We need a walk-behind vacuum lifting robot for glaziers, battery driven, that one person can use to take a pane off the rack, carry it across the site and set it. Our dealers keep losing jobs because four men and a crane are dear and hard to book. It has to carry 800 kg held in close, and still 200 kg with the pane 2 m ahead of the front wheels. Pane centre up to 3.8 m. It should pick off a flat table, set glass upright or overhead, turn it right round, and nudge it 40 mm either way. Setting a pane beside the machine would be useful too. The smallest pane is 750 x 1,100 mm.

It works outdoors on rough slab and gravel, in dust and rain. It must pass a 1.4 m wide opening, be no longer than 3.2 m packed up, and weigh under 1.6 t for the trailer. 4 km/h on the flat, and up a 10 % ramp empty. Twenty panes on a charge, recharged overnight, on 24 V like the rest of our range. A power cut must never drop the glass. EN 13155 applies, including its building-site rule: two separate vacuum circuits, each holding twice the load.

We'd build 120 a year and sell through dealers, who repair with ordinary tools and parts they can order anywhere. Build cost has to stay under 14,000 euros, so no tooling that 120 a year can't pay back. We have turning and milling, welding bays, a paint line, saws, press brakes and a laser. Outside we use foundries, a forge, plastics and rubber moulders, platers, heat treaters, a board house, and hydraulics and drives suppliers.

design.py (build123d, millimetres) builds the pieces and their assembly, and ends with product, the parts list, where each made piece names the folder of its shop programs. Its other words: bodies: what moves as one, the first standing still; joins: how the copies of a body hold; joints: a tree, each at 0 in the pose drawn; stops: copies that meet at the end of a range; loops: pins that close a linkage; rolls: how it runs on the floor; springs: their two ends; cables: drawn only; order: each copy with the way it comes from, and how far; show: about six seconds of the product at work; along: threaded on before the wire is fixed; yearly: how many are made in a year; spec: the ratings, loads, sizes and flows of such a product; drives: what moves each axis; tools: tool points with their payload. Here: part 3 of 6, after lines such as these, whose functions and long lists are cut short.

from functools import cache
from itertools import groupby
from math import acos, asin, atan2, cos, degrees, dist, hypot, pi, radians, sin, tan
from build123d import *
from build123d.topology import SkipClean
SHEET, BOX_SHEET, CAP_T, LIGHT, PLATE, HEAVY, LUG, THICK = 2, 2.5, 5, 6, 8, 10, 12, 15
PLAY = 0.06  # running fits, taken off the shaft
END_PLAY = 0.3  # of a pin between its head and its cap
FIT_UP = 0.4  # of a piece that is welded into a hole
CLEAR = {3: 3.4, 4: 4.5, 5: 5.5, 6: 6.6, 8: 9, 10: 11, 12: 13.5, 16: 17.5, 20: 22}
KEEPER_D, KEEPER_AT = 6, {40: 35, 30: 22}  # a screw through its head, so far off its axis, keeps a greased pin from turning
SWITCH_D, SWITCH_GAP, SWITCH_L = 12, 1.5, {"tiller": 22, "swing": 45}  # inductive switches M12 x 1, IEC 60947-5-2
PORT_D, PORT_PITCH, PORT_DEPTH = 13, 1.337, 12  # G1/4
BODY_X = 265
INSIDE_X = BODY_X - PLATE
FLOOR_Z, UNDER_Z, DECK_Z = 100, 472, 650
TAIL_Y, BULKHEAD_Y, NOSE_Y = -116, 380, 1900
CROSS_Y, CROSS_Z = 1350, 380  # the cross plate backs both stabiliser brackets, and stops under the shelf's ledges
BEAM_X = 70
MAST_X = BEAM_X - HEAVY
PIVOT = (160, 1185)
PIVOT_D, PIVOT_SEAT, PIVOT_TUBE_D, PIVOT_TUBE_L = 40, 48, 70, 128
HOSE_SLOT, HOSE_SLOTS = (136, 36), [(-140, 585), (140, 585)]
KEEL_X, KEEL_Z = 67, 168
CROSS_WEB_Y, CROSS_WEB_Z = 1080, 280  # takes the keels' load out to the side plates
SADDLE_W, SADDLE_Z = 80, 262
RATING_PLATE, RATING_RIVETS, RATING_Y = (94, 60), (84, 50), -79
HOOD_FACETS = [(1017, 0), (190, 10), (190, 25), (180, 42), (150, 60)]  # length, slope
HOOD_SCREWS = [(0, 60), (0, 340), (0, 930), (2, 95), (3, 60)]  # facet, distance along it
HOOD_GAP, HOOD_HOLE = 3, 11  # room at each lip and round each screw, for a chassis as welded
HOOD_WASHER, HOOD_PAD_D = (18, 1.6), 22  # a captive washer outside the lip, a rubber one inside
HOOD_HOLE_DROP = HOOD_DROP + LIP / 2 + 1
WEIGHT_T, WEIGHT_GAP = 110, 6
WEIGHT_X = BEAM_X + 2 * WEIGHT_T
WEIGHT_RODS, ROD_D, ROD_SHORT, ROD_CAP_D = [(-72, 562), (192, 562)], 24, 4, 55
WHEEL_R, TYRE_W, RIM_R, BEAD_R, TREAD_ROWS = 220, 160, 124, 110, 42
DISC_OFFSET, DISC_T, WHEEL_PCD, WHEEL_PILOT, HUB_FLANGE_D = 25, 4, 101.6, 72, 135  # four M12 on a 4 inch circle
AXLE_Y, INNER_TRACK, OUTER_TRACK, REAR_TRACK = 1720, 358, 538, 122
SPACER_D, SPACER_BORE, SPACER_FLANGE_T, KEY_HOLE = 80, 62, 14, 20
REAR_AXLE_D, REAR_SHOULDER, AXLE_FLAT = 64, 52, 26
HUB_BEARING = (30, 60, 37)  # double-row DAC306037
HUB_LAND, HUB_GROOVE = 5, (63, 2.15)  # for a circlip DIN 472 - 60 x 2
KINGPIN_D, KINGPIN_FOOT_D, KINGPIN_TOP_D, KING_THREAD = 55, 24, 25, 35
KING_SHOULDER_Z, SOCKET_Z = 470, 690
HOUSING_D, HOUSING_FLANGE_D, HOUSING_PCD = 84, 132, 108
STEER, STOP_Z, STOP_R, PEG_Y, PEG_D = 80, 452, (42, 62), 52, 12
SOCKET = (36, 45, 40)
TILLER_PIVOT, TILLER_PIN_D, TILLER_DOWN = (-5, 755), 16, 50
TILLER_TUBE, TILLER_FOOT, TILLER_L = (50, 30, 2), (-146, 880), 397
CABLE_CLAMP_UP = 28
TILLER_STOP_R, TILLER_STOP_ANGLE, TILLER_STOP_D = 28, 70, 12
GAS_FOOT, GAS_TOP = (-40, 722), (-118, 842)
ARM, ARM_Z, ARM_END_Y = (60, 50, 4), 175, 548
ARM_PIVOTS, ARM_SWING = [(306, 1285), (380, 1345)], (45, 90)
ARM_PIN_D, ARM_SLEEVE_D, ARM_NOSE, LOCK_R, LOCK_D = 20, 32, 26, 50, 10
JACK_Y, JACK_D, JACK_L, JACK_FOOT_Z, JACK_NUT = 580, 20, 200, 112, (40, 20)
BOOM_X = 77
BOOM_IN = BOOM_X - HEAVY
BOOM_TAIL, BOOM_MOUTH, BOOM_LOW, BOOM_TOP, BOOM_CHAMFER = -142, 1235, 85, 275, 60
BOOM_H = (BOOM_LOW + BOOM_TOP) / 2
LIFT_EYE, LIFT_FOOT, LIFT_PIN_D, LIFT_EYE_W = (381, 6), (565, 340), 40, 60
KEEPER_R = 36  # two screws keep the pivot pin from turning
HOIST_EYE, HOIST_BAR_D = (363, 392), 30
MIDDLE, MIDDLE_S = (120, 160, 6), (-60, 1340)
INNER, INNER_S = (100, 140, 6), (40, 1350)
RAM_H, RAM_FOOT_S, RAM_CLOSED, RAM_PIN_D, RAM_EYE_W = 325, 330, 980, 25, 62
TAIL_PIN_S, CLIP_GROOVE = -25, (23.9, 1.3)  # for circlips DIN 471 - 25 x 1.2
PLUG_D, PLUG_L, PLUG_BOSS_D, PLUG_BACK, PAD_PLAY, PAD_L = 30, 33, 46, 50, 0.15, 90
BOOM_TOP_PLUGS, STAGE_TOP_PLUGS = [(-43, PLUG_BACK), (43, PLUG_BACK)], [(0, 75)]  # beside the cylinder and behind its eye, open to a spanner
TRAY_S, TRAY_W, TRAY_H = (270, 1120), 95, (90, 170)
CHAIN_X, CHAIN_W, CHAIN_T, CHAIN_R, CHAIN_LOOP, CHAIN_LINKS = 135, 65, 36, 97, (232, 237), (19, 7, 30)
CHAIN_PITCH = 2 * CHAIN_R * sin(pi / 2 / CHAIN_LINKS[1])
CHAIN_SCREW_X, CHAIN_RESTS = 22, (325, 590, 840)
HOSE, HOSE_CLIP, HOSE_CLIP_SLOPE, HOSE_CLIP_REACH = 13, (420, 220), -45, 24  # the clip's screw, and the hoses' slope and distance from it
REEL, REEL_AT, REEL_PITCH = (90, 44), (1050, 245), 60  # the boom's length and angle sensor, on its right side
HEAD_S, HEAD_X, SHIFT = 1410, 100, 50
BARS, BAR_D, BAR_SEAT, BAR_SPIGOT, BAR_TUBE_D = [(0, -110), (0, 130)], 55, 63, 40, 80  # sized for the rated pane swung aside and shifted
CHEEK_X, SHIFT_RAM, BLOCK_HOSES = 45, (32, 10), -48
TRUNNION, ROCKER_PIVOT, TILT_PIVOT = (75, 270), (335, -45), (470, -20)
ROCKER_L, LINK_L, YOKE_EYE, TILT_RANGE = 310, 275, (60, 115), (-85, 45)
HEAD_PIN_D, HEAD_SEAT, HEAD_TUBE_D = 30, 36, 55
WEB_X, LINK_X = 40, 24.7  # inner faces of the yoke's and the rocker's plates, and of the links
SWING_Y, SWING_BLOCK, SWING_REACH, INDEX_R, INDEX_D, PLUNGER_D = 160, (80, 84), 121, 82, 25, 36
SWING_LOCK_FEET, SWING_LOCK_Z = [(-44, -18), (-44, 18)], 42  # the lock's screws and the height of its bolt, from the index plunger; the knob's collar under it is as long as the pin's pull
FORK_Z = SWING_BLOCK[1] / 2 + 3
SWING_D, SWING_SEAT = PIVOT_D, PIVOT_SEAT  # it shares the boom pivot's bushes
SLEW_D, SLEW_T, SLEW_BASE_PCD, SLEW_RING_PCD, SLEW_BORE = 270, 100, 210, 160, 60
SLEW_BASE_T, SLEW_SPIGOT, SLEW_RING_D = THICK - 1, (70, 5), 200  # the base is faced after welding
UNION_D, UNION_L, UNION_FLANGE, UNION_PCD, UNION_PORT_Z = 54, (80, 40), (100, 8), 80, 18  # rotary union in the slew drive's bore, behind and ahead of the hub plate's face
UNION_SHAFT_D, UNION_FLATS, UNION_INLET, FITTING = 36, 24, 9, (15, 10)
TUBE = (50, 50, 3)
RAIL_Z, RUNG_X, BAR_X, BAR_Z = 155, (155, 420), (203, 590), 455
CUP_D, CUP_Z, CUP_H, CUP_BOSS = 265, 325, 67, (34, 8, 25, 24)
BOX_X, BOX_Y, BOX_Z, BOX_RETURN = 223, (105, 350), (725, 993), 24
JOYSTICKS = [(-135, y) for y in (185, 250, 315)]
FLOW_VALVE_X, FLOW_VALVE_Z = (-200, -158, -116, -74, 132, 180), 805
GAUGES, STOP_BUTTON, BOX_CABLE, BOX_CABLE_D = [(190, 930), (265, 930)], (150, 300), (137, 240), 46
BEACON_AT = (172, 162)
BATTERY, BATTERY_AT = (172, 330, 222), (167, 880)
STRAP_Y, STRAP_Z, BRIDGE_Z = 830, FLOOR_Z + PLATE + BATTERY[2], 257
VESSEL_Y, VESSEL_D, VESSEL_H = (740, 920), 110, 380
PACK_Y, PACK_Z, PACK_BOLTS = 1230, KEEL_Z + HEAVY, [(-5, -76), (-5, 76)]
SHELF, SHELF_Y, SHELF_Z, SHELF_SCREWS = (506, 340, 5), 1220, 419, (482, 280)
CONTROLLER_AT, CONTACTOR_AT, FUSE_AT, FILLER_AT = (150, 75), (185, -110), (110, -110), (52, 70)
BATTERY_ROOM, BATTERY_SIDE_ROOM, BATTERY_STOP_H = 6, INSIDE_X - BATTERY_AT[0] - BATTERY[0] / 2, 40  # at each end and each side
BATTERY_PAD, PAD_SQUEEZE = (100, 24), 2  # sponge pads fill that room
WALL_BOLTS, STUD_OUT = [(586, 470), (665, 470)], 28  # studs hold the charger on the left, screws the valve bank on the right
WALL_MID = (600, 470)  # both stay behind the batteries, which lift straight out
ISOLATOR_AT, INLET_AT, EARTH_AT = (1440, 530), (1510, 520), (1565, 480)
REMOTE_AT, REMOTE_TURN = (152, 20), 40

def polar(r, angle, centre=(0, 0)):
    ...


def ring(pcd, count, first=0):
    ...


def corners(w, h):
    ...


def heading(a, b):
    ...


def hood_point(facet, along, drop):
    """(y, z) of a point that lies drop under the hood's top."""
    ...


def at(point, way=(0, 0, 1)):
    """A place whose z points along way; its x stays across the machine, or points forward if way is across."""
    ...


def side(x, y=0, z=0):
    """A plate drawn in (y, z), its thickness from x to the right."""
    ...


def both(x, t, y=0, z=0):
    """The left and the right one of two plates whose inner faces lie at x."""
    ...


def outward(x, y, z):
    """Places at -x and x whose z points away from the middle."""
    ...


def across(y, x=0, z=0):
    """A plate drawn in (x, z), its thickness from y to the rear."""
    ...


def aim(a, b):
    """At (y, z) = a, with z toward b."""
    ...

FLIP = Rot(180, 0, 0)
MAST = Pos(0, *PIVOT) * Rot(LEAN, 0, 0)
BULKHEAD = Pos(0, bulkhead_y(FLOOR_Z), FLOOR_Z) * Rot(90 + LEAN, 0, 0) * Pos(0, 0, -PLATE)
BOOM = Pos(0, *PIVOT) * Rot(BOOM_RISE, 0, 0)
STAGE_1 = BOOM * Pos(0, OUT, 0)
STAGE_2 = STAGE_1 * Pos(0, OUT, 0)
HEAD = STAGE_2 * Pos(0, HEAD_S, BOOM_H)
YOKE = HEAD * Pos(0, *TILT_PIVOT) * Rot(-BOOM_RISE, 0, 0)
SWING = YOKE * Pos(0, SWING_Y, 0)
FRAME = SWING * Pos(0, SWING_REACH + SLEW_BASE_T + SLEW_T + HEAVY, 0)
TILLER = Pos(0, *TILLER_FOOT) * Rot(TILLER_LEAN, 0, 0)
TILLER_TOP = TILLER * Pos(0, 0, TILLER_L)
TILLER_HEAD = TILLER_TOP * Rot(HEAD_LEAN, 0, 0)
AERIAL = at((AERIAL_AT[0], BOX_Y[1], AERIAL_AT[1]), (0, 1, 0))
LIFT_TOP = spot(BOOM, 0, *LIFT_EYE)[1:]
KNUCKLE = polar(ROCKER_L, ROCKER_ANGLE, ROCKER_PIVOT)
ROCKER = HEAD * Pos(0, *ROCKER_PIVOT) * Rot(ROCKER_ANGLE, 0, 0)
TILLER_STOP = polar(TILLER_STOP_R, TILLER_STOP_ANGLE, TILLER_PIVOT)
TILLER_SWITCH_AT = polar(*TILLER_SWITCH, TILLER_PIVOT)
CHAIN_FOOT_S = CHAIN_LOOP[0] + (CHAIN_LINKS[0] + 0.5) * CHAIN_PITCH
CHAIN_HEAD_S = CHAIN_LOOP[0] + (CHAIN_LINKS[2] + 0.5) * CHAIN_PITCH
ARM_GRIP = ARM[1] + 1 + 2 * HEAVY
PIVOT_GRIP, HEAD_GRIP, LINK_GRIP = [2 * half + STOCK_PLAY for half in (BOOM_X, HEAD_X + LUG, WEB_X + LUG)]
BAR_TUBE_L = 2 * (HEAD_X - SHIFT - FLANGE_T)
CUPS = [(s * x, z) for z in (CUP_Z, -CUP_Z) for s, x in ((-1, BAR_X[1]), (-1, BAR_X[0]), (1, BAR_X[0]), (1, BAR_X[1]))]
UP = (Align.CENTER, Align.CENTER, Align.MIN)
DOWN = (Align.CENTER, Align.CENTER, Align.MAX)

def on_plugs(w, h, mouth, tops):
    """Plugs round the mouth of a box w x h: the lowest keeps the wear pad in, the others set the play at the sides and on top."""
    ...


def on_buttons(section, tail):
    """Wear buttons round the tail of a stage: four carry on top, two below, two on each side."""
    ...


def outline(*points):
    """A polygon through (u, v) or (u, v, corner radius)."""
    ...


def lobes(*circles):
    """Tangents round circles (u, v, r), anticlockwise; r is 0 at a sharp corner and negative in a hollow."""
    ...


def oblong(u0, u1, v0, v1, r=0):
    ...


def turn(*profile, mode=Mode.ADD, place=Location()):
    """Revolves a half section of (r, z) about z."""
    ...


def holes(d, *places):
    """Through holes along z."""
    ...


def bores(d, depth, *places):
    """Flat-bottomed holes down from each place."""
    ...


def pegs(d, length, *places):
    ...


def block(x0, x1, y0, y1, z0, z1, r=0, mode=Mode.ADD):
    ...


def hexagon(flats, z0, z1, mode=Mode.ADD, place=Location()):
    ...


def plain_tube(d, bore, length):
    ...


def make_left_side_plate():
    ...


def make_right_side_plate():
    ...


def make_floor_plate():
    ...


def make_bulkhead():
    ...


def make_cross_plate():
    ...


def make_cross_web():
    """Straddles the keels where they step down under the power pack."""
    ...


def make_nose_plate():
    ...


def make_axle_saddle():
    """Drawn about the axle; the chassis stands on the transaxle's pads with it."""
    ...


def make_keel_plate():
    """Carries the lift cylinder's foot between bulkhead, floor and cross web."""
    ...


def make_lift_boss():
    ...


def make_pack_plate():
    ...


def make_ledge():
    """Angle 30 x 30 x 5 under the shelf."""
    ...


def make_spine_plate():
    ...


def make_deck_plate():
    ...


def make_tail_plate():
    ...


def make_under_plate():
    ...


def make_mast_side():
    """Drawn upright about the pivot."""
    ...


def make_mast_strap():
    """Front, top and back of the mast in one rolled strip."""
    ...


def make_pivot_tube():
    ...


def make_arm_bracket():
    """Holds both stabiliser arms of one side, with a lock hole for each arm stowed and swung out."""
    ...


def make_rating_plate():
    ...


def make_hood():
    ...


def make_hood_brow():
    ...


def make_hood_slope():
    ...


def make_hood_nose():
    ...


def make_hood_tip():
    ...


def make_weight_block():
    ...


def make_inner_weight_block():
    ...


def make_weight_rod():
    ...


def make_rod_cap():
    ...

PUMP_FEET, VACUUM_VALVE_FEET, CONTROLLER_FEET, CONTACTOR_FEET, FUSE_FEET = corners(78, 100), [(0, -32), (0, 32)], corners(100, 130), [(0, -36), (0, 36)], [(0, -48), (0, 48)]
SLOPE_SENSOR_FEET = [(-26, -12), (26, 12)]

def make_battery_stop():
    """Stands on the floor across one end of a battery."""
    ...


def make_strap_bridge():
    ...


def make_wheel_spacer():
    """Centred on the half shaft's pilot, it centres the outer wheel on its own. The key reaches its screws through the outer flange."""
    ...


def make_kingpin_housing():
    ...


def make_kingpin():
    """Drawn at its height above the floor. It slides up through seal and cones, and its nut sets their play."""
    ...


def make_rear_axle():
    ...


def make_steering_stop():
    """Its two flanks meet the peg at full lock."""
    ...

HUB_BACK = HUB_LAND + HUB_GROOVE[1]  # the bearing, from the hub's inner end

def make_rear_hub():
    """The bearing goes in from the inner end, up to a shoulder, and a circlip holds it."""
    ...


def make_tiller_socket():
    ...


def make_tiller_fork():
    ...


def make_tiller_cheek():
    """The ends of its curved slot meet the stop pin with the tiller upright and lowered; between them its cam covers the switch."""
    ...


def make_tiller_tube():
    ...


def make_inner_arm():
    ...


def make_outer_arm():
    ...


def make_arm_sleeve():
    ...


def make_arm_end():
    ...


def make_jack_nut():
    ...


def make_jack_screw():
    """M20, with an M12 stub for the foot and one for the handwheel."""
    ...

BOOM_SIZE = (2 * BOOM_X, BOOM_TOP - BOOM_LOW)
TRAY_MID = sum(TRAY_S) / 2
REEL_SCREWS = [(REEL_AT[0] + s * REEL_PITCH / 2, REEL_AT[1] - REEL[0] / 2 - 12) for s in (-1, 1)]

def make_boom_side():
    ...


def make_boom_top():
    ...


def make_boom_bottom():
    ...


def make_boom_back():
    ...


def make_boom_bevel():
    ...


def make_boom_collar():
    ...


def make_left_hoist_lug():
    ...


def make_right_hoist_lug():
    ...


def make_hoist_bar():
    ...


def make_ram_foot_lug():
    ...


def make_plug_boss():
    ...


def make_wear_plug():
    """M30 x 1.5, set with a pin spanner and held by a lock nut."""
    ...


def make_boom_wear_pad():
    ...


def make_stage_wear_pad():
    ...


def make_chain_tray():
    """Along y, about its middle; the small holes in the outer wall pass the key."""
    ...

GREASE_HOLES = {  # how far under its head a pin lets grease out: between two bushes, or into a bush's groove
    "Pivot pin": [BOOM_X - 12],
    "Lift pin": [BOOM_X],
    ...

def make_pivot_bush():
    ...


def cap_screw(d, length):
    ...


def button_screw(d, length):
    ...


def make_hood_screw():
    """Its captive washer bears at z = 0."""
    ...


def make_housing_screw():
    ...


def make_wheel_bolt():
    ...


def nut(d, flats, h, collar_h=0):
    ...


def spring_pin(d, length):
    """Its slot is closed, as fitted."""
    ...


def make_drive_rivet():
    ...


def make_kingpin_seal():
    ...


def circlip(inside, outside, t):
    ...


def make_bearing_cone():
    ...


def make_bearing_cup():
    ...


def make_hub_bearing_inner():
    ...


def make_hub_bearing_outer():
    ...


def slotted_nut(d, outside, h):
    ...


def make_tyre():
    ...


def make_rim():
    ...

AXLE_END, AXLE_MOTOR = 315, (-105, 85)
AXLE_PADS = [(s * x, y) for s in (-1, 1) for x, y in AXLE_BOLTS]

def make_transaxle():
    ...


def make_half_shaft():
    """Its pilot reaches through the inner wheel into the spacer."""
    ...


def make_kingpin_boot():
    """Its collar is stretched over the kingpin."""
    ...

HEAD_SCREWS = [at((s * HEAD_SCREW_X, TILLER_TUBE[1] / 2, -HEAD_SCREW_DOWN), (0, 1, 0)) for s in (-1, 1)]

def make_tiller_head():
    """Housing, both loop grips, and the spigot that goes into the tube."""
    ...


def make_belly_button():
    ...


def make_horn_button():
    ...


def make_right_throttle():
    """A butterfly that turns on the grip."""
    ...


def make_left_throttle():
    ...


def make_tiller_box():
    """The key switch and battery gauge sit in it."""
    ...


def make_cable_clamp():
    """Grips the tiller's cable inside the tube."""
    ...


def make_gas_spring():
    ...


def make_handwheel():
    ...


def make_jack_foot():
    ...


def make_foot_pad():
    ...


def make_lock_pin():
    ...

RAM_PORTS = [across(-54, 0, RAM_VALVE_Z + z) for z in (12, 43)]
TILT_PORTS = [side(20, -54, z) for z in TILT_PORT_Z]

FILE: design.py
# ================================================================ cable chain, slew drive, cups
def make_cable_chain():
    """Along y: its lower run, the loop and the upper run, link by link."""
    (s, h), (low, loop, high) = CHAIN_LOOP, CHAIN_LINKS
    run = lambda count: [s + CHAIN_PITCH * k for k in range(1, count + 1)]
    pins = [*[(y, h - CHAIN_R) for y in run(low)[::-1]], *[polar(CHAIN_R, 270 - 180 * k / loop, CHAIN_LOOP) for k in range(loop + 1)], *[(y, h + CHAIN_R) for y in run(high)]]

    def band(half):
        edge = lambda r: [(CHAIN_FOOT_S + 10, h - r), *[polar(r, 270 - 180 * k / loop, CHAIN_LOOP) for k in range(loop + 1)], (CHAIN_HEAD_S - 12, h + r)]
        return outline(*edge(CHAIN_R + half), *edge(CHAIN_R - half)[::-1])

    with BuildPart() as chain:
        extrude(side(-CHAIN_W / 2) * band(CHAIN_T / 2), CHAIN_W)
        extrude(side(4 - CHAIN_W / 2) * band(CHAIN_T / 2 - 3), CHAIN_W - 8, mode=Mode.SUBTRACT)
        with Locations(*[Pos(0, *b) * Rot(heading(a, c), 0, 0) for a, b, c in zip(pins, pins[1:], pins[2:])]):
            Box(CHAIN_W - 10, 5, CHAIN_T + 8, mode=Mode.SUBTRACT)
        with Locations(*[Pos(0, *a) * Rot(heading(a, b), 0, 0) * Pos(x, CHAIN_PITCH / 2, CHAIN_T / 2) for a, b in zip(pins[low:], pins[low + 1:-1]) for x in (-17, 17)]):
            Box(5, 7, 8, mode=Mode.SUBTRACT)  # latches of the covers
        bores(12, 1.5, *[place for y, z in pins for place in outward(CHAIN_W / 2, y, z)])
        block(4 - CHAIN_W / 2, CHAIN_W / 2 - 4, CHAIN_FOOT_S - 14, CHAIN_FOOT_S + 10, h - CHAIN_R, h - CHAIN_R + CHAIN_T / 2, mode=Mode.SUBTRACT)
        bores(CLEAR[6], CHAIN_T / 2, *[(x, CHAIN_FOOT_S, h - CHAIN_R) for x in (-CHAIN_SCREW_X, CHAIN_SCREW_X)])
    return chain.part


def make_chain_end():
    with BuildPart() as end:
        block(-CHAIN_W / 2, CHAIN_W / 2, -12, 12, 0, CHAIN_T)
        block(4 - CHAIN_W / 2, CHAIN_W / 2 - 4, -12, 12, 3, CHAIN_T, mode=Mode.SUBTRACT)
        holes(CLEAR[6], (-CHAIN_SCREW_X, 0), (CHAIN_SCREW_X, 0))
    return end.part


def make_hose_clip():
    """Holds two hoses, which run along x, flat on the boom's side."""
    hoses = [(s * HOSE / 2 - HOSE_CLIP_REACH, SHEET + HOSE / 2) for s in (-1, 1)]
    with BuildPart() as clip:
        block(-8, 8, -HOSE_CLIP_REACH, 8, 0, SHEET)
        extrude(side(0) * lobes(*[(*hose, HOSE / 2 + SHEET) for hose in hoses]), 8, both=True)
        extrude(side(0) * lobes(*[(*hose, HOSE / 2) for hose in hoses]), 8, both=True, mode=Mode.SUBTRACT)
        holes(CLEAR[6], (0, 0))
    return clip.part


WORM_Y, SLEW_MOTOR = 128, (-85, 200)


def make_slew_housing():
    spigot, length = (SLEW_SPIGOT[0] - PLAY) / 2, SLEW_SPIGOT[1]
    with BuildPart() as housing:
        turn((SLEW_BORE / 2, -length), (spigot - 0.5, -length), (spigot, 0.5 - length), (spigot, 0), (SLEW_D / 2 - 10, 0), (SLEW_D / 2, 12), (SLEW_D / 2, 62), (SLEW_D / 2 - 8, 70), (85, 70), (85, 10), (SLEW_BORE / 2, 10))
        pegs(72, 230, side(-110, WORM_Y, 38))
        block(-40, 40, WORM_Y, WORM_Y + 36, 6, 70)
        bores(12, 22, *[Pos(u, v) * FLIP for u, v in ring(SLEW_BASE_PCD, 8, 22.5)])
    return housing.part


def make_slew_ring():
    with BuildPart() as output:
        turn((SLEW_BORE / 2, 10.05), (84.95, 10.05), (84.95, 70.5), (SLEW_RING_D / 2, 70.5), (SLEW_RING_D / 2, SLEW_T - 0.5), (SLEW_RING_D / 2 - 0.5, SLEW_T), (SLEW_BORE / 2, SLEW_T))
        bores(12, 22, *[(u, v, SLEW_T) for u, v in ring(SLEW_RING_PCD, 8, 22.5)])
    return output.part


def make_slew_gearbox():
    with BuildPart() as gearbox:
        block(-45, 45, WORM_Y + 36, WORM_Y + 112, 0, 76, 6)
        pegs(56, 88, (0, WORM_Y + 74, -6))
        bores(36, 4, Pos(0, WORM_Y + 74, -6) * FLIP)
    return gearbox.part


def make_slew_motor():
    x, y = SLEW_MOTOR
    with BuildPart() as motor:
        block(x - 40, x + 40, y - 34, y + 40, 20, 70, 8)
        turn((0, -105), (32, -105), (38, -98), (38, -70), (34, -70), (34, 20), (0, 20), place=Pos(x, y + 3))
    return motor.part


UNION_TAIL = -HEAVY - SLEW_T - SLEW_BASE_T - 10


def union_core(play):
    r, end = UNION_SHAFT_D / 2 + play, UNION_L[1] - 8 + play
    return (0, UNION_TAIL), (r, UNION_TAIL), (r, -60 - play), (r + 4, -60 - play), (r + 4, play - 30), (r, play - 30), (r, end), (0, end)


def make_union_housing():
    """Its pilot centres it in the hub plate; each passage leaves by a push-in fitting."""
    (behind, ahead), (flange, t), r, pilot = UNION_L, UNION_FLANGE, UNION_D / 2, (SLEW_BORE - FIT_UP) / 2
    with BuildPart() as housing:
        turn((0, -behind), (r, -behind), (r, -9), (pilot, -8), (pilot, 0), (flange / 2, 0), (flange / 2, t), (r, t), (r, ahead, 3), (0, ahead))
        pegs(FITTING[0], 2 * (r + FITTING[1]), across(r + FITTING[1], 0, UNION_PORT_Z))
        turn(*union_core(0.05), mode=Mode.SUBTRACT)
        holes(CLEAR[5], *ring(UNION_PCD, 4, 45))
    return housing.part


def make_union_shaft():
    with BuildPart() as shaft:
        turn(*union_core(0))
        for s in (-1, 1):
            block(s * UNION_FLATS / 2, s * UNION_SHAFT_D, -UNION_SHAFT_D, UNION_SHAFT_D, UNION_TAIL, UNION_TAIL + 16, mode=Mode.SUBTRACT)
        chamfer(shaft.faces().sort_by(Axis.Z)[0].edges().filter_by(GeomType.LINE), 1)
        pegs(*FITTING, *[Pos(0, s * UNION_INLET, UNION_TAIL) * FLIP for s in (-1, 1)])
    return shaft.part


CUP_PLATE_R, CUP_BACK, CUP_PORT = 88, 34, (52, -22)


def make_cup_plate():
    """Aluminium back, on its sprung ball stem."""
    coils = [(15 - 3 * (k % 2), 5 + 2.5 * k) for k in range(7)]
    with BuildPart() as plate:
        turn((0, -26), (8, -26), (8, 0), (15, 0), *coils, (26, 22), (30, CUP_BACK), (CUP_PLATE_R - 8, CUP_BACK), (CUP_PLATE_R - 8, CUP_BACK - 5), (CUP_PLATE_R, CUP_BACK - 5), (CUP_PLATE_R, CUP_BACK + 10), (0, CUP_BACK + 10))
        with PolarLocations(54, 6):
            with Locations((0, 0, CUP_BACK - 2)):
                Box(56, 4, 4)
        holes(10, CUP_PORT)
    return plate.part


def make_cup_seal():
    r, back = CUP_D / 2, CUP_BACK + 10
    with BuildPart() as seal:
        turn((CUP_PLATE_R, CUP_BACK - 3), (CUP_PLATE_R + 14, CUP_BACK - 1, 6), (CUP_PLATE_R + 20, back + 4, 10), (r, CUP_H - 3), (r - 1, CUP_H), (CUP_PLATE_R + 10, back + 12), (CUP_PLATE_R - 18, back + 12), (CUP_PLATE_R - 18, back), (CUP_PLATE_R, back))
    return seal.part


def make_cup_valve():
    with BuildPart() as valve:
        Cylinder(5, 8, align=DOWN)
        hexagon(14, 0, 22)
        pegs(11, 30, side(0, 0, 15))
        block(-22, 4, -3, 3, 22, 25, 2)  # lever
        bores(4, 25, (0, 0, 17))
        bores(4, 30, side(30, 0, 15))
    return valve.part


MANIFOLD_PORTS = (-29, -17, 17, 29)


def make_vacuum_manifold():
    with BuildPart() as manifold:
        block(-48, 48, -11, 11, 0, 20, 3)
        pegs(10, 12, *[(x, 0, 20) for x in MANIFOLD_PORTS])
        holes(CLEAR[5], (-40, 0), (40, 0))
    return manifold.part


PLUNGER_LIFT = 16


def make_plunger_body():
    with BuildPart() as body:
        Cylinder(PLUNGER_D / 2, THICK, align=DOWN)
        hexagon(41, 0, 22)
        holes(INDEX_D + 0.05, (0, 0))
    return body.part

def make_plunger_pin():
    with BuildPart() as pin:
        turn((0, -THICK - 14), (INDEX_D / 2 - 1, -THICK - 14), (INDEX_D / 2, -THICK - 13), (INDEX_D / 2, 22), (16, 22), (16, SWING_LOCK_Z - 4), (11, SWING_LOCK_Z - 4), (11, SWING_LOCK_Z + 4), (16, SWING_LOCK_Z + 4),
             (21, SWING_LOCK_Z + 9, 2), (21, SWING_LOCK_Z + 17, 3), (0, SWING_LOCK_Z + 19))
    return pin.part


def make_swing_lock():
    """Drawn about the index plunger, with its bolt back; sprung out, the bolt lies over the collar of the plunger's knob, or against its rim until the pin is home."""
    with BuildPart() as lock:
        block(-57, -31, -25, 25, 0, 4, 3)
        holes(CLEAR[5], *SWING_LOCK_FEET)
        block(-62, -25, -11, 11, 4, SWING_LOCK_Z + 11, 3)
        pegs(6, 8, side(-25.5, 0, SWING_LOCK_Z))
    return lock.part


# ================================================================ controls, hydraulics and electrics
PANEL_NECK = [(0, -40), (11, -40), (11, 0)]  # M22, held by a nut behind the panel


def panel_part(*front):
    with BuildPart() as piece:
        turn(*PANEL_NECK, *front)
    return piece.part


def make_joystick():
    return panel_part((23, 0), (23, 8), (20, 9), (22, 15), (16, 19), (18, 24), (12, 29), (13, 34), (6, 44), (5.5, 62), (8, 82, 2), (0, 84))


def make_stop_button():
    return panel_part((15, 0), (15, 12), (9, 12), (9, 20), (20, 20), (20, 28, 4), (0, 33))


def make_alarm_beacon():
    return panel_part((24, 0), (24, 14), (22, 14), (22, 48, 16), (0, 50))


def make_aerial():
    return panel_part((20, 0), (20, 6), (17, 9), (15, 62, 10), (0, 62))


def inductive_switch(length):
    """Its face is at z = 0."""
    with BuildPart() as switch:
        pegs(SWITCH_D, length, (0, 0))
    return switch.part


def make_vacuum_gauge():
    return panel_part((26, 0), (26, 20), (28, 20), (28, 26), (24, 26), (24, 24), (0, 24))


def make_isolator():
    with BuildPart() as switch:
        add(panel_part((28, 0), (28, 8), (12, 12), (12, 24), (0, 24)))
        block(-26, 26, -5, 5, 20, 36, 4)
    return switch.part


def make_charging_inlet():
    return panel_part((20, 0), (20, 18), (22, 18), (22, 26, 3), (0, 26))


FLOW_VALVE_STAND, FLOW_VALVE_L, FERRULE_L = 23, 56, 60


def make_flow_valve():
    """Upright, its boss against the box and its knob to the rear."""
    half = FLOW_VALVE_L / 2
    with BuildPart() as valve:
        hexagon(24, -half, half)
        pegs(18, FLOW_VALVE_STAND, at((0, 0, 0), (0, 1, 0)))
        turn((0, 0), (11, 0), (11, 22), (7, 22), (7, 28), (12.5, 30), (12.5, 49), (11, 50.5), (4, 50.5), (4, 49), (0, 49), place=across(0))
        bores(6, 12, at((0, FLOW_VALVE_STAND, 0), (0, 1, 0)))
        bores(PORT_D, PORT_DEPTH, Pos(0, 0, half), Pos(0, 0, -half) * FLIP)
    return valve.part


def make_hose_ferrule():
    with BuildPart() as ferrule:
        hexagon(19, 0, 17)
        pegs(13, 11, (0, 0, -11))
        turn((0, 17), (7.5, 17), (7.5, 24), (9.5, 25), (9.5, FERRULE_L - 2), (8, FERRULE_L), (0, FERRULE_L))
        holes(6, (0, 0))
    return ferrule.part


def grommet(length, width, t):
    """Lines an opening of this size in a plate t thick."""
    with BuildPart() as liner:
        for more, z0, z1 in ((0, 0, t), (4, -3, 0), (4, t, t + 3)):
            with BuildSketch(Plane.XY.offset(z0)):
                for grown, mode in ((more, Mode.ADD), (-6, Mode.SUBTRACT)):
                    if length > width:
                        SlotOverall(length + grown, width + grown, mode=mode)
                    else:
                        Circle((width + grown) / 2, mode=mode)
            extrude(amount=z1 - z0)
    return liner.part


def make_box_unit():
    """The radio receiver, the slew motor's driver and the load limiter have the same case."""
    with BuildPart() as unit:
        block(-55, 55, -50, 0, -60, 60, 5)
        bores(5, 10, *[at((x, 0, 0), (0, 1, 0)) for x in (-35, 35)])
    return unit.part


PRESSURE_SENSOR_L = 40


def make_pressure_sensor():
    with BuildPart() as sensor:
        hexagon(19, 0, 10)
        turn((0, -11), (6.5, -11), (6.5, 0), (9, 10), (9, 32), (6, 32), (6, PRESSURE_SENSOR_L), (0, PRESSURE_SENSOR_L))
    return sensor.part


def make_boom_sensor():
    """A spring reel, whose wire runs to the inner boom, with an inclinometer in its case."""
    (d, width), (s, h) = REEL, REEL_AT
    feet = [(u - s, v - h) for u, v in REEL_SCREWS]
    with BuildPart() as sensor:
        extrude(lobes(*[(*foot, 9) for foot in feet], (0, 0, d / 2 + 3)), CAP_T)
        pegs(d, width, (0, 0))
        block(0, d / 2 + 10, d / 2 - 16, d / 2 - 2, width - 18, width - 4, 2)
        holes(CLEAR[6], *feet)
    return sensor.part


POST_X, POST_Y = 45, 135


def make_battery():
    w, length, h = BATTERY
    with BuildPart() as battery:
        block(-w / 2, w / 2, -length / 2, length / 2, 0, h, 8)
        pegs(18, 12, (-POST_X, POST_Y, h), (POST_X, POST_Y, h))
    return battery.part


def battery_pad(room):
    """Its round back leads the battery in."""
    (length, width), t = BATTERY_PAD, room + PAD_SQUEEZE
    with BuildPart() as pad:
        extrude(side(0) * outline((-width / 2, 0), (width / 2, 0), (width / 2, t, t - 1), (-width / 2, t, t - 1)), length / 2, both=True)
    return pad.part


def make_vacuum_vessel():
    r = VESSEL_D / 2
    with BuildPart() as vessel:
        turn((6, 0), (30, 0), (30, 12), (r, 22, 20), (r, VESSEL_H - 20, 25), (12, VESSEL_H - 6), (12, VESSEL_H + 10), (4, VESSEL_H + 10), (4, VESSEL_H - 8), (r - 2, VESSEL_H - 22, 23), (r - 2, 24, 18), (0, 24), (0, 16), (6, 16))
    return vessel.part


PACK_AXIS, PACK_X = 95, PACK_BOLTS[0][0]


def make_power_pack():
    with BuildPart() as pack:
        block(PACK_X - 35, PACK_X + 35, -90, 90, 0, PLATE, 6)
        block(PACK_X - 35, PACK_X + 35, -62, 62, PLATE, PACK_AXIS + 65, 4)
        pegs(127, 180, side(PACK_X - 215, 0, PACK_AXIS))
        extrude(side(PACK_X + 35, 0, PACK_AXIS + 10) * oblong(-105, 105, -95, 95, 25), 190)
        pegs(38, 30, (FILLER_AT[0], SHELF_Y + FILLER_AT[1] - PACK_Y, PACK_AXIS + 100))
        block(PACK_X - 150, PACK_X - 90, -25, 25, PACK_AXIS + 55, PACK_AXIS + 95, 6)
        bores(CLEAR[10], PLATE, *[(x, y, PLATE) for x, y in PACK_BOLTS])
    return pack.part


def footed(feet, w, length, h):
    """A case on a base plate that screws hold down."""
    reach = [max(abs(p[k]) for p in feet) + 7 for k in (0, 1)]
    block(-max(reach[0], w / 2), max(reach[0], w / 2), -reach[1], reach[1], 0, 4, 3)
    holes(CLEAR[5], *feet)
    block(-w / 2, w / 2, -length / 2, length / 2, 4, h, 5)


def make_vacuum_pump():
    with BuildPart() as pump:
        footed(PUMP_FEET, 44, 86, 22)
        pegs(62, 110, at((0, -20, 50), (0, 1, 0)))
        block(-24, 24, -70, -20, 15, 105, 6)
        block(-33, 33, -78, -12, 105, 122, 10)
    return pump.part


COIL_X, COIL_TOP, CUP_SIDE_PORT = 24, 70, at((-20, 25, 22), (0, 1, 0))


def make_vacuum_valve():
    """One coil opens the cups to the reservoir; the other shuts the reservoir off and vents the cups. It stays as it was last set."""
    with BuildPart() as valve:
        footed(VACUUM_VALVE_FEET, 70, 50, 40)
        pegs(22, 38, (0, -12, 40))
        pegs(18, 28, (0, 13, 40))
        for x in (-COIL_X, COIL_X):
            block(x - 10, x + 10, -15, 15, 40, COIL_TOP, 3)
        bores(PORT_D, PORT_DEPTH, CUP_SIDE_PORT)
    return valve.part


def make_slope_sensor():
    with BuildPart() as sensor:
        footed(SLOPE_SENSOR_FEET, 38, 36, 26)
    return sensor.part


def make_traction_controller():
    with BuildPart() as controller:
        footed(CONTROLLER_FEET, 114, 116, 52)
        pegs(14, 12, *[(x, -40, 52) for x in (-40, -20, 0, 20, 40)])
    return controller.part


def make_contactor():
    with BuildPart() as contactor:
        footed(CONTACTOR_FEET, 56, 56, 70)
        pegs(12, 14, (-15, 0, 70), (15, 0, 70))
    return contactor.part


def fuse_holder(width):
    with BuildPart() as holder:
        footed(FUSE_FEET, width, 82, 26)
        pegs(12, 14, (0, -30, 26), (0, 30, 26))
    return holder.part


WALL_HOLES = [y - WALL_MID[0] for y, _ in WALL_BOLTS]


def make_charger():
    with BuildPart() as charger:
        block(-100, 100, -60, 60, 0, 55, 6)
        with GridLocations(1, 14, 1, 7):
            with Locations((0, 0, 55)):
                Box(180, 4, 8, align=UP)
        bores(8, 16, *[Pos(x, 0) * FLIP for x in WALL_HOLES])
    return charger.part


VALVE_SECTIONS = (-75, -25, 25, 75)


def make_valve_bank():
    with BuildPart() as bank:
        block(-105, 105, -40, 40, 0, 60, 3)
        for x in VALVE_SECTIONS:
            block(x - 22, x + 22, -32, 32, 60, 105, 3)
            pegs(38, 170, across(85, x, 83))
        bores(8, 16, *[Pos(x, 0) * FLIP for x in WALL_HOLES])
    return bank.part


REMOTE_HALF = 42


def make_remote():
    with BuildPart() as remote:
        block(-75, 75, -REMOTE_HALF, REMOTE_HALF, 0, 62, 18)
        fillet(remote.edges().group_by(Axis.Z)[-1], 8)
    return remote.part


def make_remote_guard():
    with BuildPart() as guard:
        with BuildLine() as path:
            FilletPolyline((-55, -24, 62), (-55, -30, 108), (55, -30, 108), (55, -24, 62), radius=16)
        sweep(Plane(path.line @ 0, z_dir=path.line % 0) * Face(Wire.make_circle(3)), path.line)
        add(make_remote(), mode=Mode.SUBTRACT)
    return guard.part


def make_remote_button():
    with BuildPart() as button:
        turn((0, 0), (8, 0), (8, 14), (15, 14), (15, 22, 3), (0, 26))
    return button.part


REMOTE_KEYS = [(-42, -16), (0, 28), (42, -16)]  # grip in the middle; release takes both the others at once


def make_remote_key():
    with BuildPart() as key:
        turn((0, 0), (6, 0), (6, 3), (4.5, 3), (4.5, 6, 1), (0, 6))
    return key.part


def make_remote_stick():
    with BuildPart() as stick:
        turn((0, 0), (15, 0), (13, 10), (4, 22), (4, 30), (7, 38, 2), (0, 40))
    return stick.part


# ================================================================ places that repeat
SIDES = (-1, 1)
FACETS = [Pos(0, *hood_point(k, 0, 0)) * Rot(-slope, 0, 0) for k, (_, slope) in enumerate(HOOD_FACETS)]
HOOD_FIXINGS = [p for k, along in HOOD_SCREWS for p in outward(BODY_X, *hood_point(k, along, HOOD_HOLE_DROP))]
FRONT_HUBS = outward(AXLE_END, AXLE_Y, WHEEL_R)
INNER_WHEELS = outward(INNER_TRACK, AXLE_Y, WHEEL_R)
OUTER_WHEELS = [p * Rot(0, 0, 45) for p in outward(OUTER_TRACK, AXLE_Y, WHEEL_R)]
REAR_WHEELS = outward(REAR_TRACK, 0, WHEEL_R)
WHEELS = [*INNER_WHEELS, *OUTER_WHEELS, *REAR_WHEELS]
ON_DISC = Pos(0, 0, DISC_T - DISC_OFFSET)
REAR_STUBS = outward(REAR_SHOULDER, 0, WHEEL_R)
KING_BEARINGS = [Pos(0, 0, KING_SHOULDER_Z), Pos(0, 0, DECK_Z) * FLIP]
ARM_TOP = ARM_Z + ARM_GRIP / 2
ARMS = [(s * x, y) for x, y in ARM_PIVOTS for s in SIDES]  # inner left, inner right, outer left, outer right
JACKS = [Pos(x, JACK_Y, JACK_FOOT_Z) for x, _ in ARMS]
MIRRORED = Rot(0, 180, 0)  # turns a plate of the right side over to the left
BOOM_PLUGS = [BOOM * p for p in on_plugs(*BOOM_SIZE, BOOM_MOUTH, BOOM_TOP_PLUGS)]
STAGE_PLUGS = [STAGE_1 * p for p in on_plugs(*MIDDLE[:2], MIDDLE_S[1], STAGE_TOP_PLUGS)]
PLUG_DEPTHS = [depth for (w, h), (inner_w, inner_h), tops in ((BOOM_SIZE, MIDDLE[:2], BOOM_TOP_PLUGS), (MIDDLE[:2], INNER[:2], STAGE_TOP_PLUGS))
               for depth in ((h - inner_h) / 2 - 0.5, *[(w - inner_w) / 2] * 4, *[(h - inner_h) / 2] * len(tops))]
ON_HOSE_CLIP = BOOM * outward(BOOM_X, *HOSE_CLIP)[0] * Rot(0, 0, 180 - HOSE_CLIP_SLOPE)
MIDDLE_BUTTONS = [STAGE_1 * p for p in on_buttons(MIDDLE, MIDDLE_S[0])]
INNER_BUTTONS = [STAGE_2 * p for p in on_buttons(INNER, INNER_S[0])]
TRAYS = [BOOM * Pos(0, TRAY_MID, TRAY_H[0]) * Rot(0, 0, turned) * Pos(BOOM_X, 0, 0) for turned in (180, 0)]
CHAIN_SCREWS = [s * CHAIN_X + x for s in SIDES for x in (-CHAIN_SCREW_X, CHAIN_SCREW_X)]
BAR_TUBES = [HEAD * side(-BAR_TUBE_L / 2, *bar) * Rot(0, 0, turned) for bar, turned in zip(BARS, (-135, -45))]
GUSSETS = [(s * (x + into * TUBE[0] / 2), s * into) for x, into in ((RUNG_X[0], 1), (RUNG_X[1], -1), (RUNG_X[1], 1)) for s in SIDES]  # x, and the way into the window
TOP_RAM = aim((RAM_FOOT_S, RAM_H), (RAM_FOOT_S + 1, RAM_H))
INNER_RAM = aim((TAIL_PIN_S + RAM_CLOSED, BOOM_H), (0, BOOM_H))
LIFT_RAM = aim(LIFT_FOOT, LIFT_TOP)
LIFT_ROD = LIFT_RAM * Pos(0, 0, dist(LIFT_FOOT, LIFT_TOP))
TILT_RAM = HEAD * aim(TRUNNION, KNUCKLE)
SHIFT_FLANGE = HEAD * at((CHEEK_X, *SHIFT_RAM), (-1, 0, 0))
GAS_SPRING = aim(GAS_TOP, GAS_FOOT)
ON_CUPS = [FRAME * at((x, TUBE[1] + CUP_BOSS[1], z), (0, 1, 0)) for x, z in CUPS]
CUP_VALVES = [p * Pos(*CUP_PORT, CUP_BACK) * FLIP * Rot(0, 0, 90 if z < 0 else -90) for p, (_, z) in zip(ON_CUPS, CUPS)]
FLOW_VALVES = [Pos(x, BOX_Y[0] - FLOW_VALVE_STAND, FLOW_VALVE_Z) for x in FLOW_VALVE_X]
CYLINDER_PORTS = [*[BOOM * TOP_RAM * p for p in RAM_PORTS], *[TILT_RAM * p for p in TILT_PORTS]]
PANEL_PARTS = [*[(Pos(x, y, BOX_Z[1]), BOX_SHEET) for x, y in JOYSTICKS], (Pos(*STOP_BUTTON, BOX_Z[1]), BOX_SHEET), *[(side(BOX_X + SHEET, *p), SHEET) for p in GAUGES],
               (side(BODY_X, *ISOLATOR_AT), PLATE), (side(BODY_X, *INLET_AT), PLATE), (Pos(*BEACON_AT, BOX_Z[1]), BOX_SHEET), (AERIAL, BOX_SHEET)]
ON_REMOTE = Pos(*REMOTE_AT, DECK_Z + REMOTE_HALF) * Rot(0, 0, REMOTE_TURN) * across(0)
BATTERIES = [Pos(s * BATTERY_AT[0], BATTERY_AT[1], FLOOR_Z + PLATE) for s in SIDES]
BATTERY_ENDS = [p * Rot(0, 0, turned) * across(BATTERY[1] / 2 + BATTERY_ROOM) for turned in (0, 180) for p in BATTERIES]
BATTERY_SIDES = [p * Rot(0, 0, turned) * across(BATTERY[0] / 2 + BATTERY_SIDE_ROOM) for p in BATTERIES for turned in (90, -90)]
PAD_HEIGHT = Pos(0, BATTERY_STOP_H - BATTERY_PAD[1] / 2)

# Each pin: the place of its head, and its grip. The caps follow in the same order.
PINS = {
    "Pivot pin": [(BOOM * side(BOOM_X), PIVOT_GRIP)],
    "Lift pin": [(place * Rot(0, 0, 180), PIVOT_GRIP) for place in (side(KEEL_X + HEAVY, *LIFT_FOOT), BOOM * side(BOOM_X, *LIFT_EYE))],
    "Swing pin": [(SWING * Pos(0, 0, FORK_Z + THICK), 2 * (FORK_Z + THICK))],
    "Ram pin": [(frame * outward((RAM_EYE_W + 1) / 2 + LUG, s, RAM_H)[0], RAM_EYE_W + 1 + 2 * LUG) for frame, s in ((BOOM, RAM_FOOT_S), (STAGE_1, RAM_FOOT_S + RAM_CLOSED))],
    "Head pin": [(HEAD * side(HEAD_X + LUG, *p) * Rot(0, 0, 90), HEAD_GRIP) for p in (ROCKER_PIVOT, TILT_PIVOT)],
    "Link pin": [(frame * side(WEB_X + LUG, *p) * Rot(0, 0, turned), LINK_GRIP) for frame, p, turned in ((ROCKER, (ROCKER_L, 0), 180), (YOKE, YOKE_EYE, 270))],
    "Arm pin": [(Pos(x, y, ARM_TOP), ARM_GRIP) for x, y in ARMS],
    "Tiller pin": [(side(TILLER_TUBE[0] / 2 + LIGHT, *TILLER_PIVOT), TILLER_TUBE[0] + 2 * LIGHT)],
}
PIN_NAMES = [f"{name}-{k + 1}" for name, pins in PINS.items() for k in range(len(pins))]
PIN_ENDS = [place * Pos(0, 0, -grip - END_PLAY) * FLIP for pins in PINS.values() for place, grip in pins]
GREASED = [f"{name}-{k + 1}" for name in GREASE_HOLES for k in range(len(PINS[name]))]
PIN_NIPPLES = [place * Pos(0, 0, CAP_T) for name in GREASE_HOLES for place, _ in PINS[name]]
PIN_KEEPERS = [place * Pos(KEEPER_AT[d], 0) for place, d in zip(PIN_NIPPLES[1:], [LIFT_PIN_D] * 2 + [SWING_D] + [HEAD_PIN_D] * 4)]
CAP_NAMES = [f"{size} cap-{k + 1}" for size, count in (("Large", 4), ("Medium", 6), ("Small", 5)) for k in range(count)]


def lay(piece, places):
    return [place * piece for place in places]


def pins(name, piece):
    return lay(piece, [place for place, _ in PINS[name]])


def both_ends(frame, half, y=0, z=0):
    return [frame * p for p in outward(half, y, z)]


if __name__ == "__main__":
    assembly = Compound(children=[
        # chassis
        Pos(0, 0, FLOOR_Z) * make_floor_plate(),  # Floor plate-1
        side(-BODY_X) * make_left_side_plate(),  # Left side plate-1
        side(INSIDE_X) * make_right_side_plate(),  # Right side plate-1
        BULKHEAD * make_bulkhead(),  # Bulkhead-1
        *lay(grommet(*HOSE_SLOT, PLATE), [BULKHEAD * Pos(*p) for p in HOSE_SLOTS]),  # Bulkhead grommet
        across(CROSS_Y + PLATE) * make_cross_plate(),  # Cross plate-1
        across(CROSS_WEB_Y + PLATE) * make_cross_web(),  # Cross web-1
        across(NOSE_Y) * make_nose_plate(),  # Nose plate-1
        *lay(make_axle_saddle(), [Pos(0, AXLE_Y, SADDLE_Z + LUG) * MIRRORED, Pos(0, AXLE_Y, SADDLE_Z)]),  # Axle saddle
        *lay(make_keel_plate(), both(KEEL_X, HEAVY)),  # Keel plate
        *lay(make_lift_boss(), [p * FLIP for p in (*outward(KEEL_X, *LIFT_FOOT), *both_ends(BOOM, BOOM_IN, *LIFT_EYE))]),  # Lift boss
        Pos(0, PACK_Y, KEEL_Z) * make_pack_plate(),  # Pack plate-1
        Pos(0, STRAP_Y, BRIDGE_Z) * make_strap_bridge(),  # Strap bridge-1
        *lay(make_battery_stop(), [p * Pos(0, 0, -LIGHT) for p in BATTERY_ENDS]),  # Battery stop
        *lay(battery_pad(BATTERY_ROOM), [p * PAD_HEIGHT for p in BATTERY_ENDS]),  # Battery end pad
        *lay(battery_pad(BATTERY_SIDE_ROOM), [p * PAD_HEIGHT for p in BATTERY_SIDES]),  # Battery side pad
        *lay(make_ledge(), [Pos(0, SHELF_Y, SHELF_Z) * Rot(0, 0, turned) * Pos(-INSIDE_X, 0, 0) * Rot(-90, 0, 0) for turned in (0, 180)]),  # Ledge
        *lay(make_spine_plate(), both(MAST_X, HEAVY)),  # Spine plate
        Pos(0, 0, DECK_Z - HEAVY) * make_deck_plate(),  # Deck plate-1
        across(TAIL_Y + HEAVY) * make_tail_plate(),  # Tail plate-1
        Pos(0, 0, UNDER_Z) * make_under_plate(),  # Under plate-1
        *lay(make_mast_side(), [MAST * p for p in both(MAST_X - HEAVY, HEAVY)]),  # Mast side
        MAST * side(0) * make_mast_strap(),  # Mast strap-1
        side(-PIVOT_TUBE_L / 2, *PIVOT) * make_pivot_tube(),  # Pivot tube-1
        *lay(make_pivot_bush(), [*outward(PIVOT_TUBE_L / 2, *PIVOT), *[SWING * p * Pos(0, 0, SWING_BLOCK[1] / 2) for p in (FLIP, Pos())]]),  # Pivot bush
        *lay(make_arm_bracket(), [p for z in (ARM_TOP - ARM_GRIP, ARM_TOP - HEAVY) for p in (Pos(0, 0, z + HEAVY) * MIRRORED, Pos(0, 0, z))]),  # Arm bracket
        Pos(0, RATING_Y, DECK_Z) * make_rating_plate(),  # Rating plate-1
        *lay(make_drive_rivet(), [Pos(x, RATING_Y + y, DECK_Z + 1) for x, y in corners(*RATING_RIVETS)]),  # Rating plate rivet
        FACETS[0] * make_hood(),  # Hood-1
        FACETS[1] * make_hood_brow(),  # Hood brow-1
        FACETS[2] * make_hood_slope(),  # Hood slope-1
        FACETS[3] * make_hood_nose(),  # Hood nose-1
        FACETS[4] * make_hood_tip(),  # Hood tip-1
        *lay(plain_tube(HOOD_PAD_D, HOOD_HOLE, HOOD_GAP), HOOD_FIXINGS),  # Hood pad
        *lay(make_hood_screw(), [p * Pos(0, 0, HOOD_GAP + SHEET) for p in HOOD_FIXINGS]),  # Hood screw
        # counterweights
        *lay(make_weight_block(), both(BEAM_X + WEIGHT_T, WEIGHT_T)),  # Weight block
        *lay(make_inner_weight_block(), both(BEAM_X, WEIGHT_T)),  # Inner weight block
        *lay(make_weight_rod(), [side(ROD_SHORT - WEIGHT_X, *p) for p in WEIGHT_RODS]),  # Weight rod
        *lay(make_rod_cap(), [*[p for rod in WEIGHT_RODS for p in outward(WEIGHT_X, *rod)], *[p for bar in BARS for p in both_ends(HEAD, HEAD_X + LUG, *bar)]]),  # Rod cap
        *lay(cap_screw(12, 30), [*[p for rod in WEIGHT_RODS for p in outward(WEIGHT_X + LIGHT, *rod)], *[p for bar in BARS for p in both_ends(HEAD, HEAD_X + LUG + LIGHT, *bar)]]),  # Rod screw
        # front axle and wheels
        Pos(0, AXLE_Y, WHEEL_R) * make_transaxle(),  # Transaxle-1
        *lay(make_half_shaft(), FRONT_HUBS),  # Half shaft
        *lay(cap_screw(12, 30), [Pos(x, AXLE_Y + y, SADDLE_Z + LUG) for x, y in AXLE_PADS]),  # Axle screw
        *lay(make_tyre(), WHEELS),  # Tyre
        *lay(make_rim(), WHEELS),  # Rim
        *lay(make_wheel_spacer(), [p * ON_DISC for p in INNER_WHEELS]),  # Wheel spacer
        *lay(cap_screw(12, 30), [p * ON_DISC * Pos(u, v, SPACER_FLANGE_T) for p in INNER_WHEELS for u, v in ring(WHEEL_PCD, 4)]),  # Spacer screw
        *lay(make_wheel_bolt(), [p * ON_DISC * Pos(u, v) for p in WHEELS[2:] for u, v in ring(WHEEL_PCD, 4)]),  # Wheel bolt
        # steering
        Pos(0, 0, UNDER_Z) * make_kingpin_housing(),  # Kingpin housing-1
        *lay(make_housing_screw(), [Pos(u, v, UNDER_Z - HEAVY) * FLIP for u, v in ring(HOUSING_PCD, 4, 45)]),  # Housing screw
        *lay(make_bearing_cup(), KING_BEARINGS),  # Kingpin bearing cup
        *lay(make_bearing_cone(), KING_BEARINGS),  # Kingpin bearing cone
        Pos(0, 0, UNDER_Z - HEAVY) * make_kingpin_seal(),  # Kingpin seal-1
        Pos(0, PEG_Y, STOP_Z) * spring_pin(PEG_D, UNDER_Z - STOP_Z),  # Stop peg-1
        make_kingpin(),  # Kingpin-1
        side(0, 0, WHEEL_R) * make_rear_axle(),  # Rear axle-1
        Pos(0, 0, STOP_Z) * make_steering_stop(),  # Steering stop-1
        Pos(0, 0, DECK_Z) * slotted_nut(KING_THREAD, 52, 11),  # Kingpin nut-1
        Pos(0, 0, DECK_Z + 0.5) * make_kingpin_boot(),  # Kingpin boot-1
        *lay(make_rear_hub(), [p * Pos(0, 0, -HUB_BACK) for p in REAR_STUBS]),  # Rear hub
        *lay(make_hub_bearing_inner(), REAR_STUBS),  # Hub bearing inner ring
        *lay(make_hub_bearing_outer(), REAR_STUBS),  # Hub bearing outer ring
        *lay(circlip(53, HUB_GROOVE[0], 2), [p * Pos(0, 0, -HUB_GROOVE[1]) for p in REAR_STUBS]),  # Hub circlip
        *lay(plain_tube(37, 21, 3), [p * Pos(0, 0, HUB_BEARING[2]) for p in REAR_STUBS]),  # Hub washer
        *lay(nut(20, 30, 18, 6), [p * Pos(0, 0, HUB_BEARING[2] + 3) for p in REAR_STUBS]),  # Hub nut
        # tiller
        Pos(0, 0, SOCKET_Z) * make_tiller_socket(),  # Tiller socket-1
        across(SOCKET[1] / 2, 0, SOCKET_Z + SOCKET[2] / 2) * spring_pin(10, SOCKET[1]),  # Socket pin-1
        *lay(make_tiller_fork(), both(SOCKET[0] / 2, LIGHT)),  # Tiller fork
        *lay(make_tiller_cheek(), both(TILLER_TUBE[0] / 2, LIGHT)),  # Tiller cheek
        at((TILLER_TUBE[0] / 2 - SWITCH_GAP, *TILLER_SWITCH_AT), (-1, 0, 0)) * inductive_switch(SWITCH_L["tiller"]),  # Tiller switch-1
        at((SOCKET[0] / 2, *TILLER_SWITCH_AT), (-1, 0, 0)) * nut(SWITCH_D, 17, 4),  # Switch nut-1
        TILLER * make_tiller_tube(),  # Tiller tube-1

        TILLER * Pos(0, TILLER_TUBE[2] - TILLER_TUBE[1] / 2, CABLE_CLAMP_UP) * make_cable_clamp(),  # Cable clamp-1
        TILLER * across(-TILLER_TUBE[1] / 2, 0, CABLE_CLAMP_UP) * button_screw(5, 10),  # Cable clamp screw-1
        side(-30, *TILLER_STOP) * spring_pin(TILLER_STOP_D, 60),  # Tiller stop pin-1
        side(-30, *GAS_TOP) * spring_pin(8, 60),  # Upper gas spring pin-1
        side(-22.5, *GAS_FOOT) * spring_pin(8, 45),  # Lower gas spring pin-1
        GAS_SPRING * make_gas_spring(),  # Gas spring-1
        TILLER_HEAD * make_tiller_head(),  # Tiller head-1
        TILLER_HEAD * make_belly_button(),  # Belly button-1
        TILLER_HEAD * make_horn_button(),  # Horn button-1
        TILLER_HEAD * make_left_throttle(),  # Left throttle-1
        TILLER_HEAD * make_right_throttle(),  # Right throttle-1
        TILLER_HEAD * make_tiller_box(),  # Tiller box-1
        *lay(button_screw(6, 12), [TILLER_TOP * p for p in HEAD_SCREWS]),  # Tiller head screw
        # stabilisers
        *lay(make_inner_arm(), [across(y, x, ARM_Z) for x, y in ARMS[:2]]),  # Inner arm
        *lay(make_outer_arm(), [across(y, x, ARM_Z) for x, y in ARMS[2:]]),  # Outer arm
        *lay(make_arm_sleeve(), [Pos(x, y, ARM_Z - ARM[1] / 2) for x, y in ARMS]),  # Arm sleeve
        *lay(make_arm_end(), [across(ARM_END_Y, x, ARM_Z) for x, _ in ARMS]),  # Arm end
        *lay(make_jack_nut(), [Pos(x, JACK_Y, ARM_Z - ARM[1] / 2 - JACK_NUT[1]) for x, _ in ARMS]),  # Jack nut
        *lay(make_jack_screw(), JACKS),  # Jack screw
        *lay(make_jack_foot(), JACKS),  # Jack foot
        *lay(make_foot_pad(), JACKS),  # Foot pad
        *lay(make_handwheel(), [p * Pos(0, 0, JACK_L) for p in JACKS]),  # Handwheel
        *lay(make_lock_pin(), [Pos(x, y - LOCK_R, ARM_TOP) for x, y in ARMS]),  # Lock pin
        # outer boom
        *lay(make_boom_side(), [BOOM * p for p in both(BOOM_IN, HEAVY)]),  # Boom side
        BOOM * Pos(0, 0, BOOM_TOP - PLATE) * make_boom_top(),  # Boom top-1
        BOOM * Pos(0, 0, BOOM_LOW) * make_boom_bottom(),  # Boom bottom-1
        BOOM * across(BOOM_TAIL + PLATE) * make_boom_back(),  # Boom back-1
        BOOM * Pos(0, BOOM_TAIL, BOOM_TOP - BOOM_CHAMFER) * Rot(45, 0, 0) * Pos(0, 0, -PLATE) * make_boom_bevel(),  # Boom bevel-1
        BOOM * across(BOOM_MOUTH, 0, BOOM_H) * make_boom_collar(),  # Boom collar-1
        BOOM * side(-BOOM_X - HEAVY) * make_left_hoist_lug(),  # Left hoist lug-1
        BOOM * side(BOOM_X) * make_right_hoist_lug(),  # Right hoist lug-1
        BOOM * side(-BOOM_X - HEAVY, *HOIST_EYE) * make_hoist_bar(),  # Hoist bar-1
        *lay(make_ram_foot_lug(), [BOOM * p for p in both((RAM_EYE_W + 1) / 2, LUG, RAM_FOOT_S, RAM_H)]),  # Ram foot lug
        *lay(make_plug_boss(), BOOM_PLUGS + STAGE_PLUGS),  # Plug boss
        *lay(make_wear_plug(), [p * Pos(0, 0, PAD_PLAY - depth) for p, depth in zip(BOOM_PLUGS + STAGE_PLUGS, PLUG_DEPTHS)]),  # Wear plug
        *lay(slotted_nut(PLUG_D, 45, 7), [p * Pos(0, 0, HEAVY) for p in BOOM_PLUGS + STAGE_PLUGS]),  # Plug lock nut
        BOOM * Pos(0, BOOM_MOUTH - PLUG_BACK, BOOM_LOW + PLATE) * make_boom_wear_pad(),  # Boom wear pad-1
        STAGE_1 * Pos(0, MIDDLE_S[1] - PLUG_BACK, BOOM_H - MIDDLE[1] / 2 + MIDDLE[2]) * make_stage_wear_pad(),  # Stage wear pad-1
        *lay(cap_screw(8, 16), [BOOM * side(BOOM_X + CAP_T, *p) for p in ring(2 * KEEPER_R, 2)]),  # Keeper screw
        *lay(make_chain_tray(), TRAYS),  # Chain tray
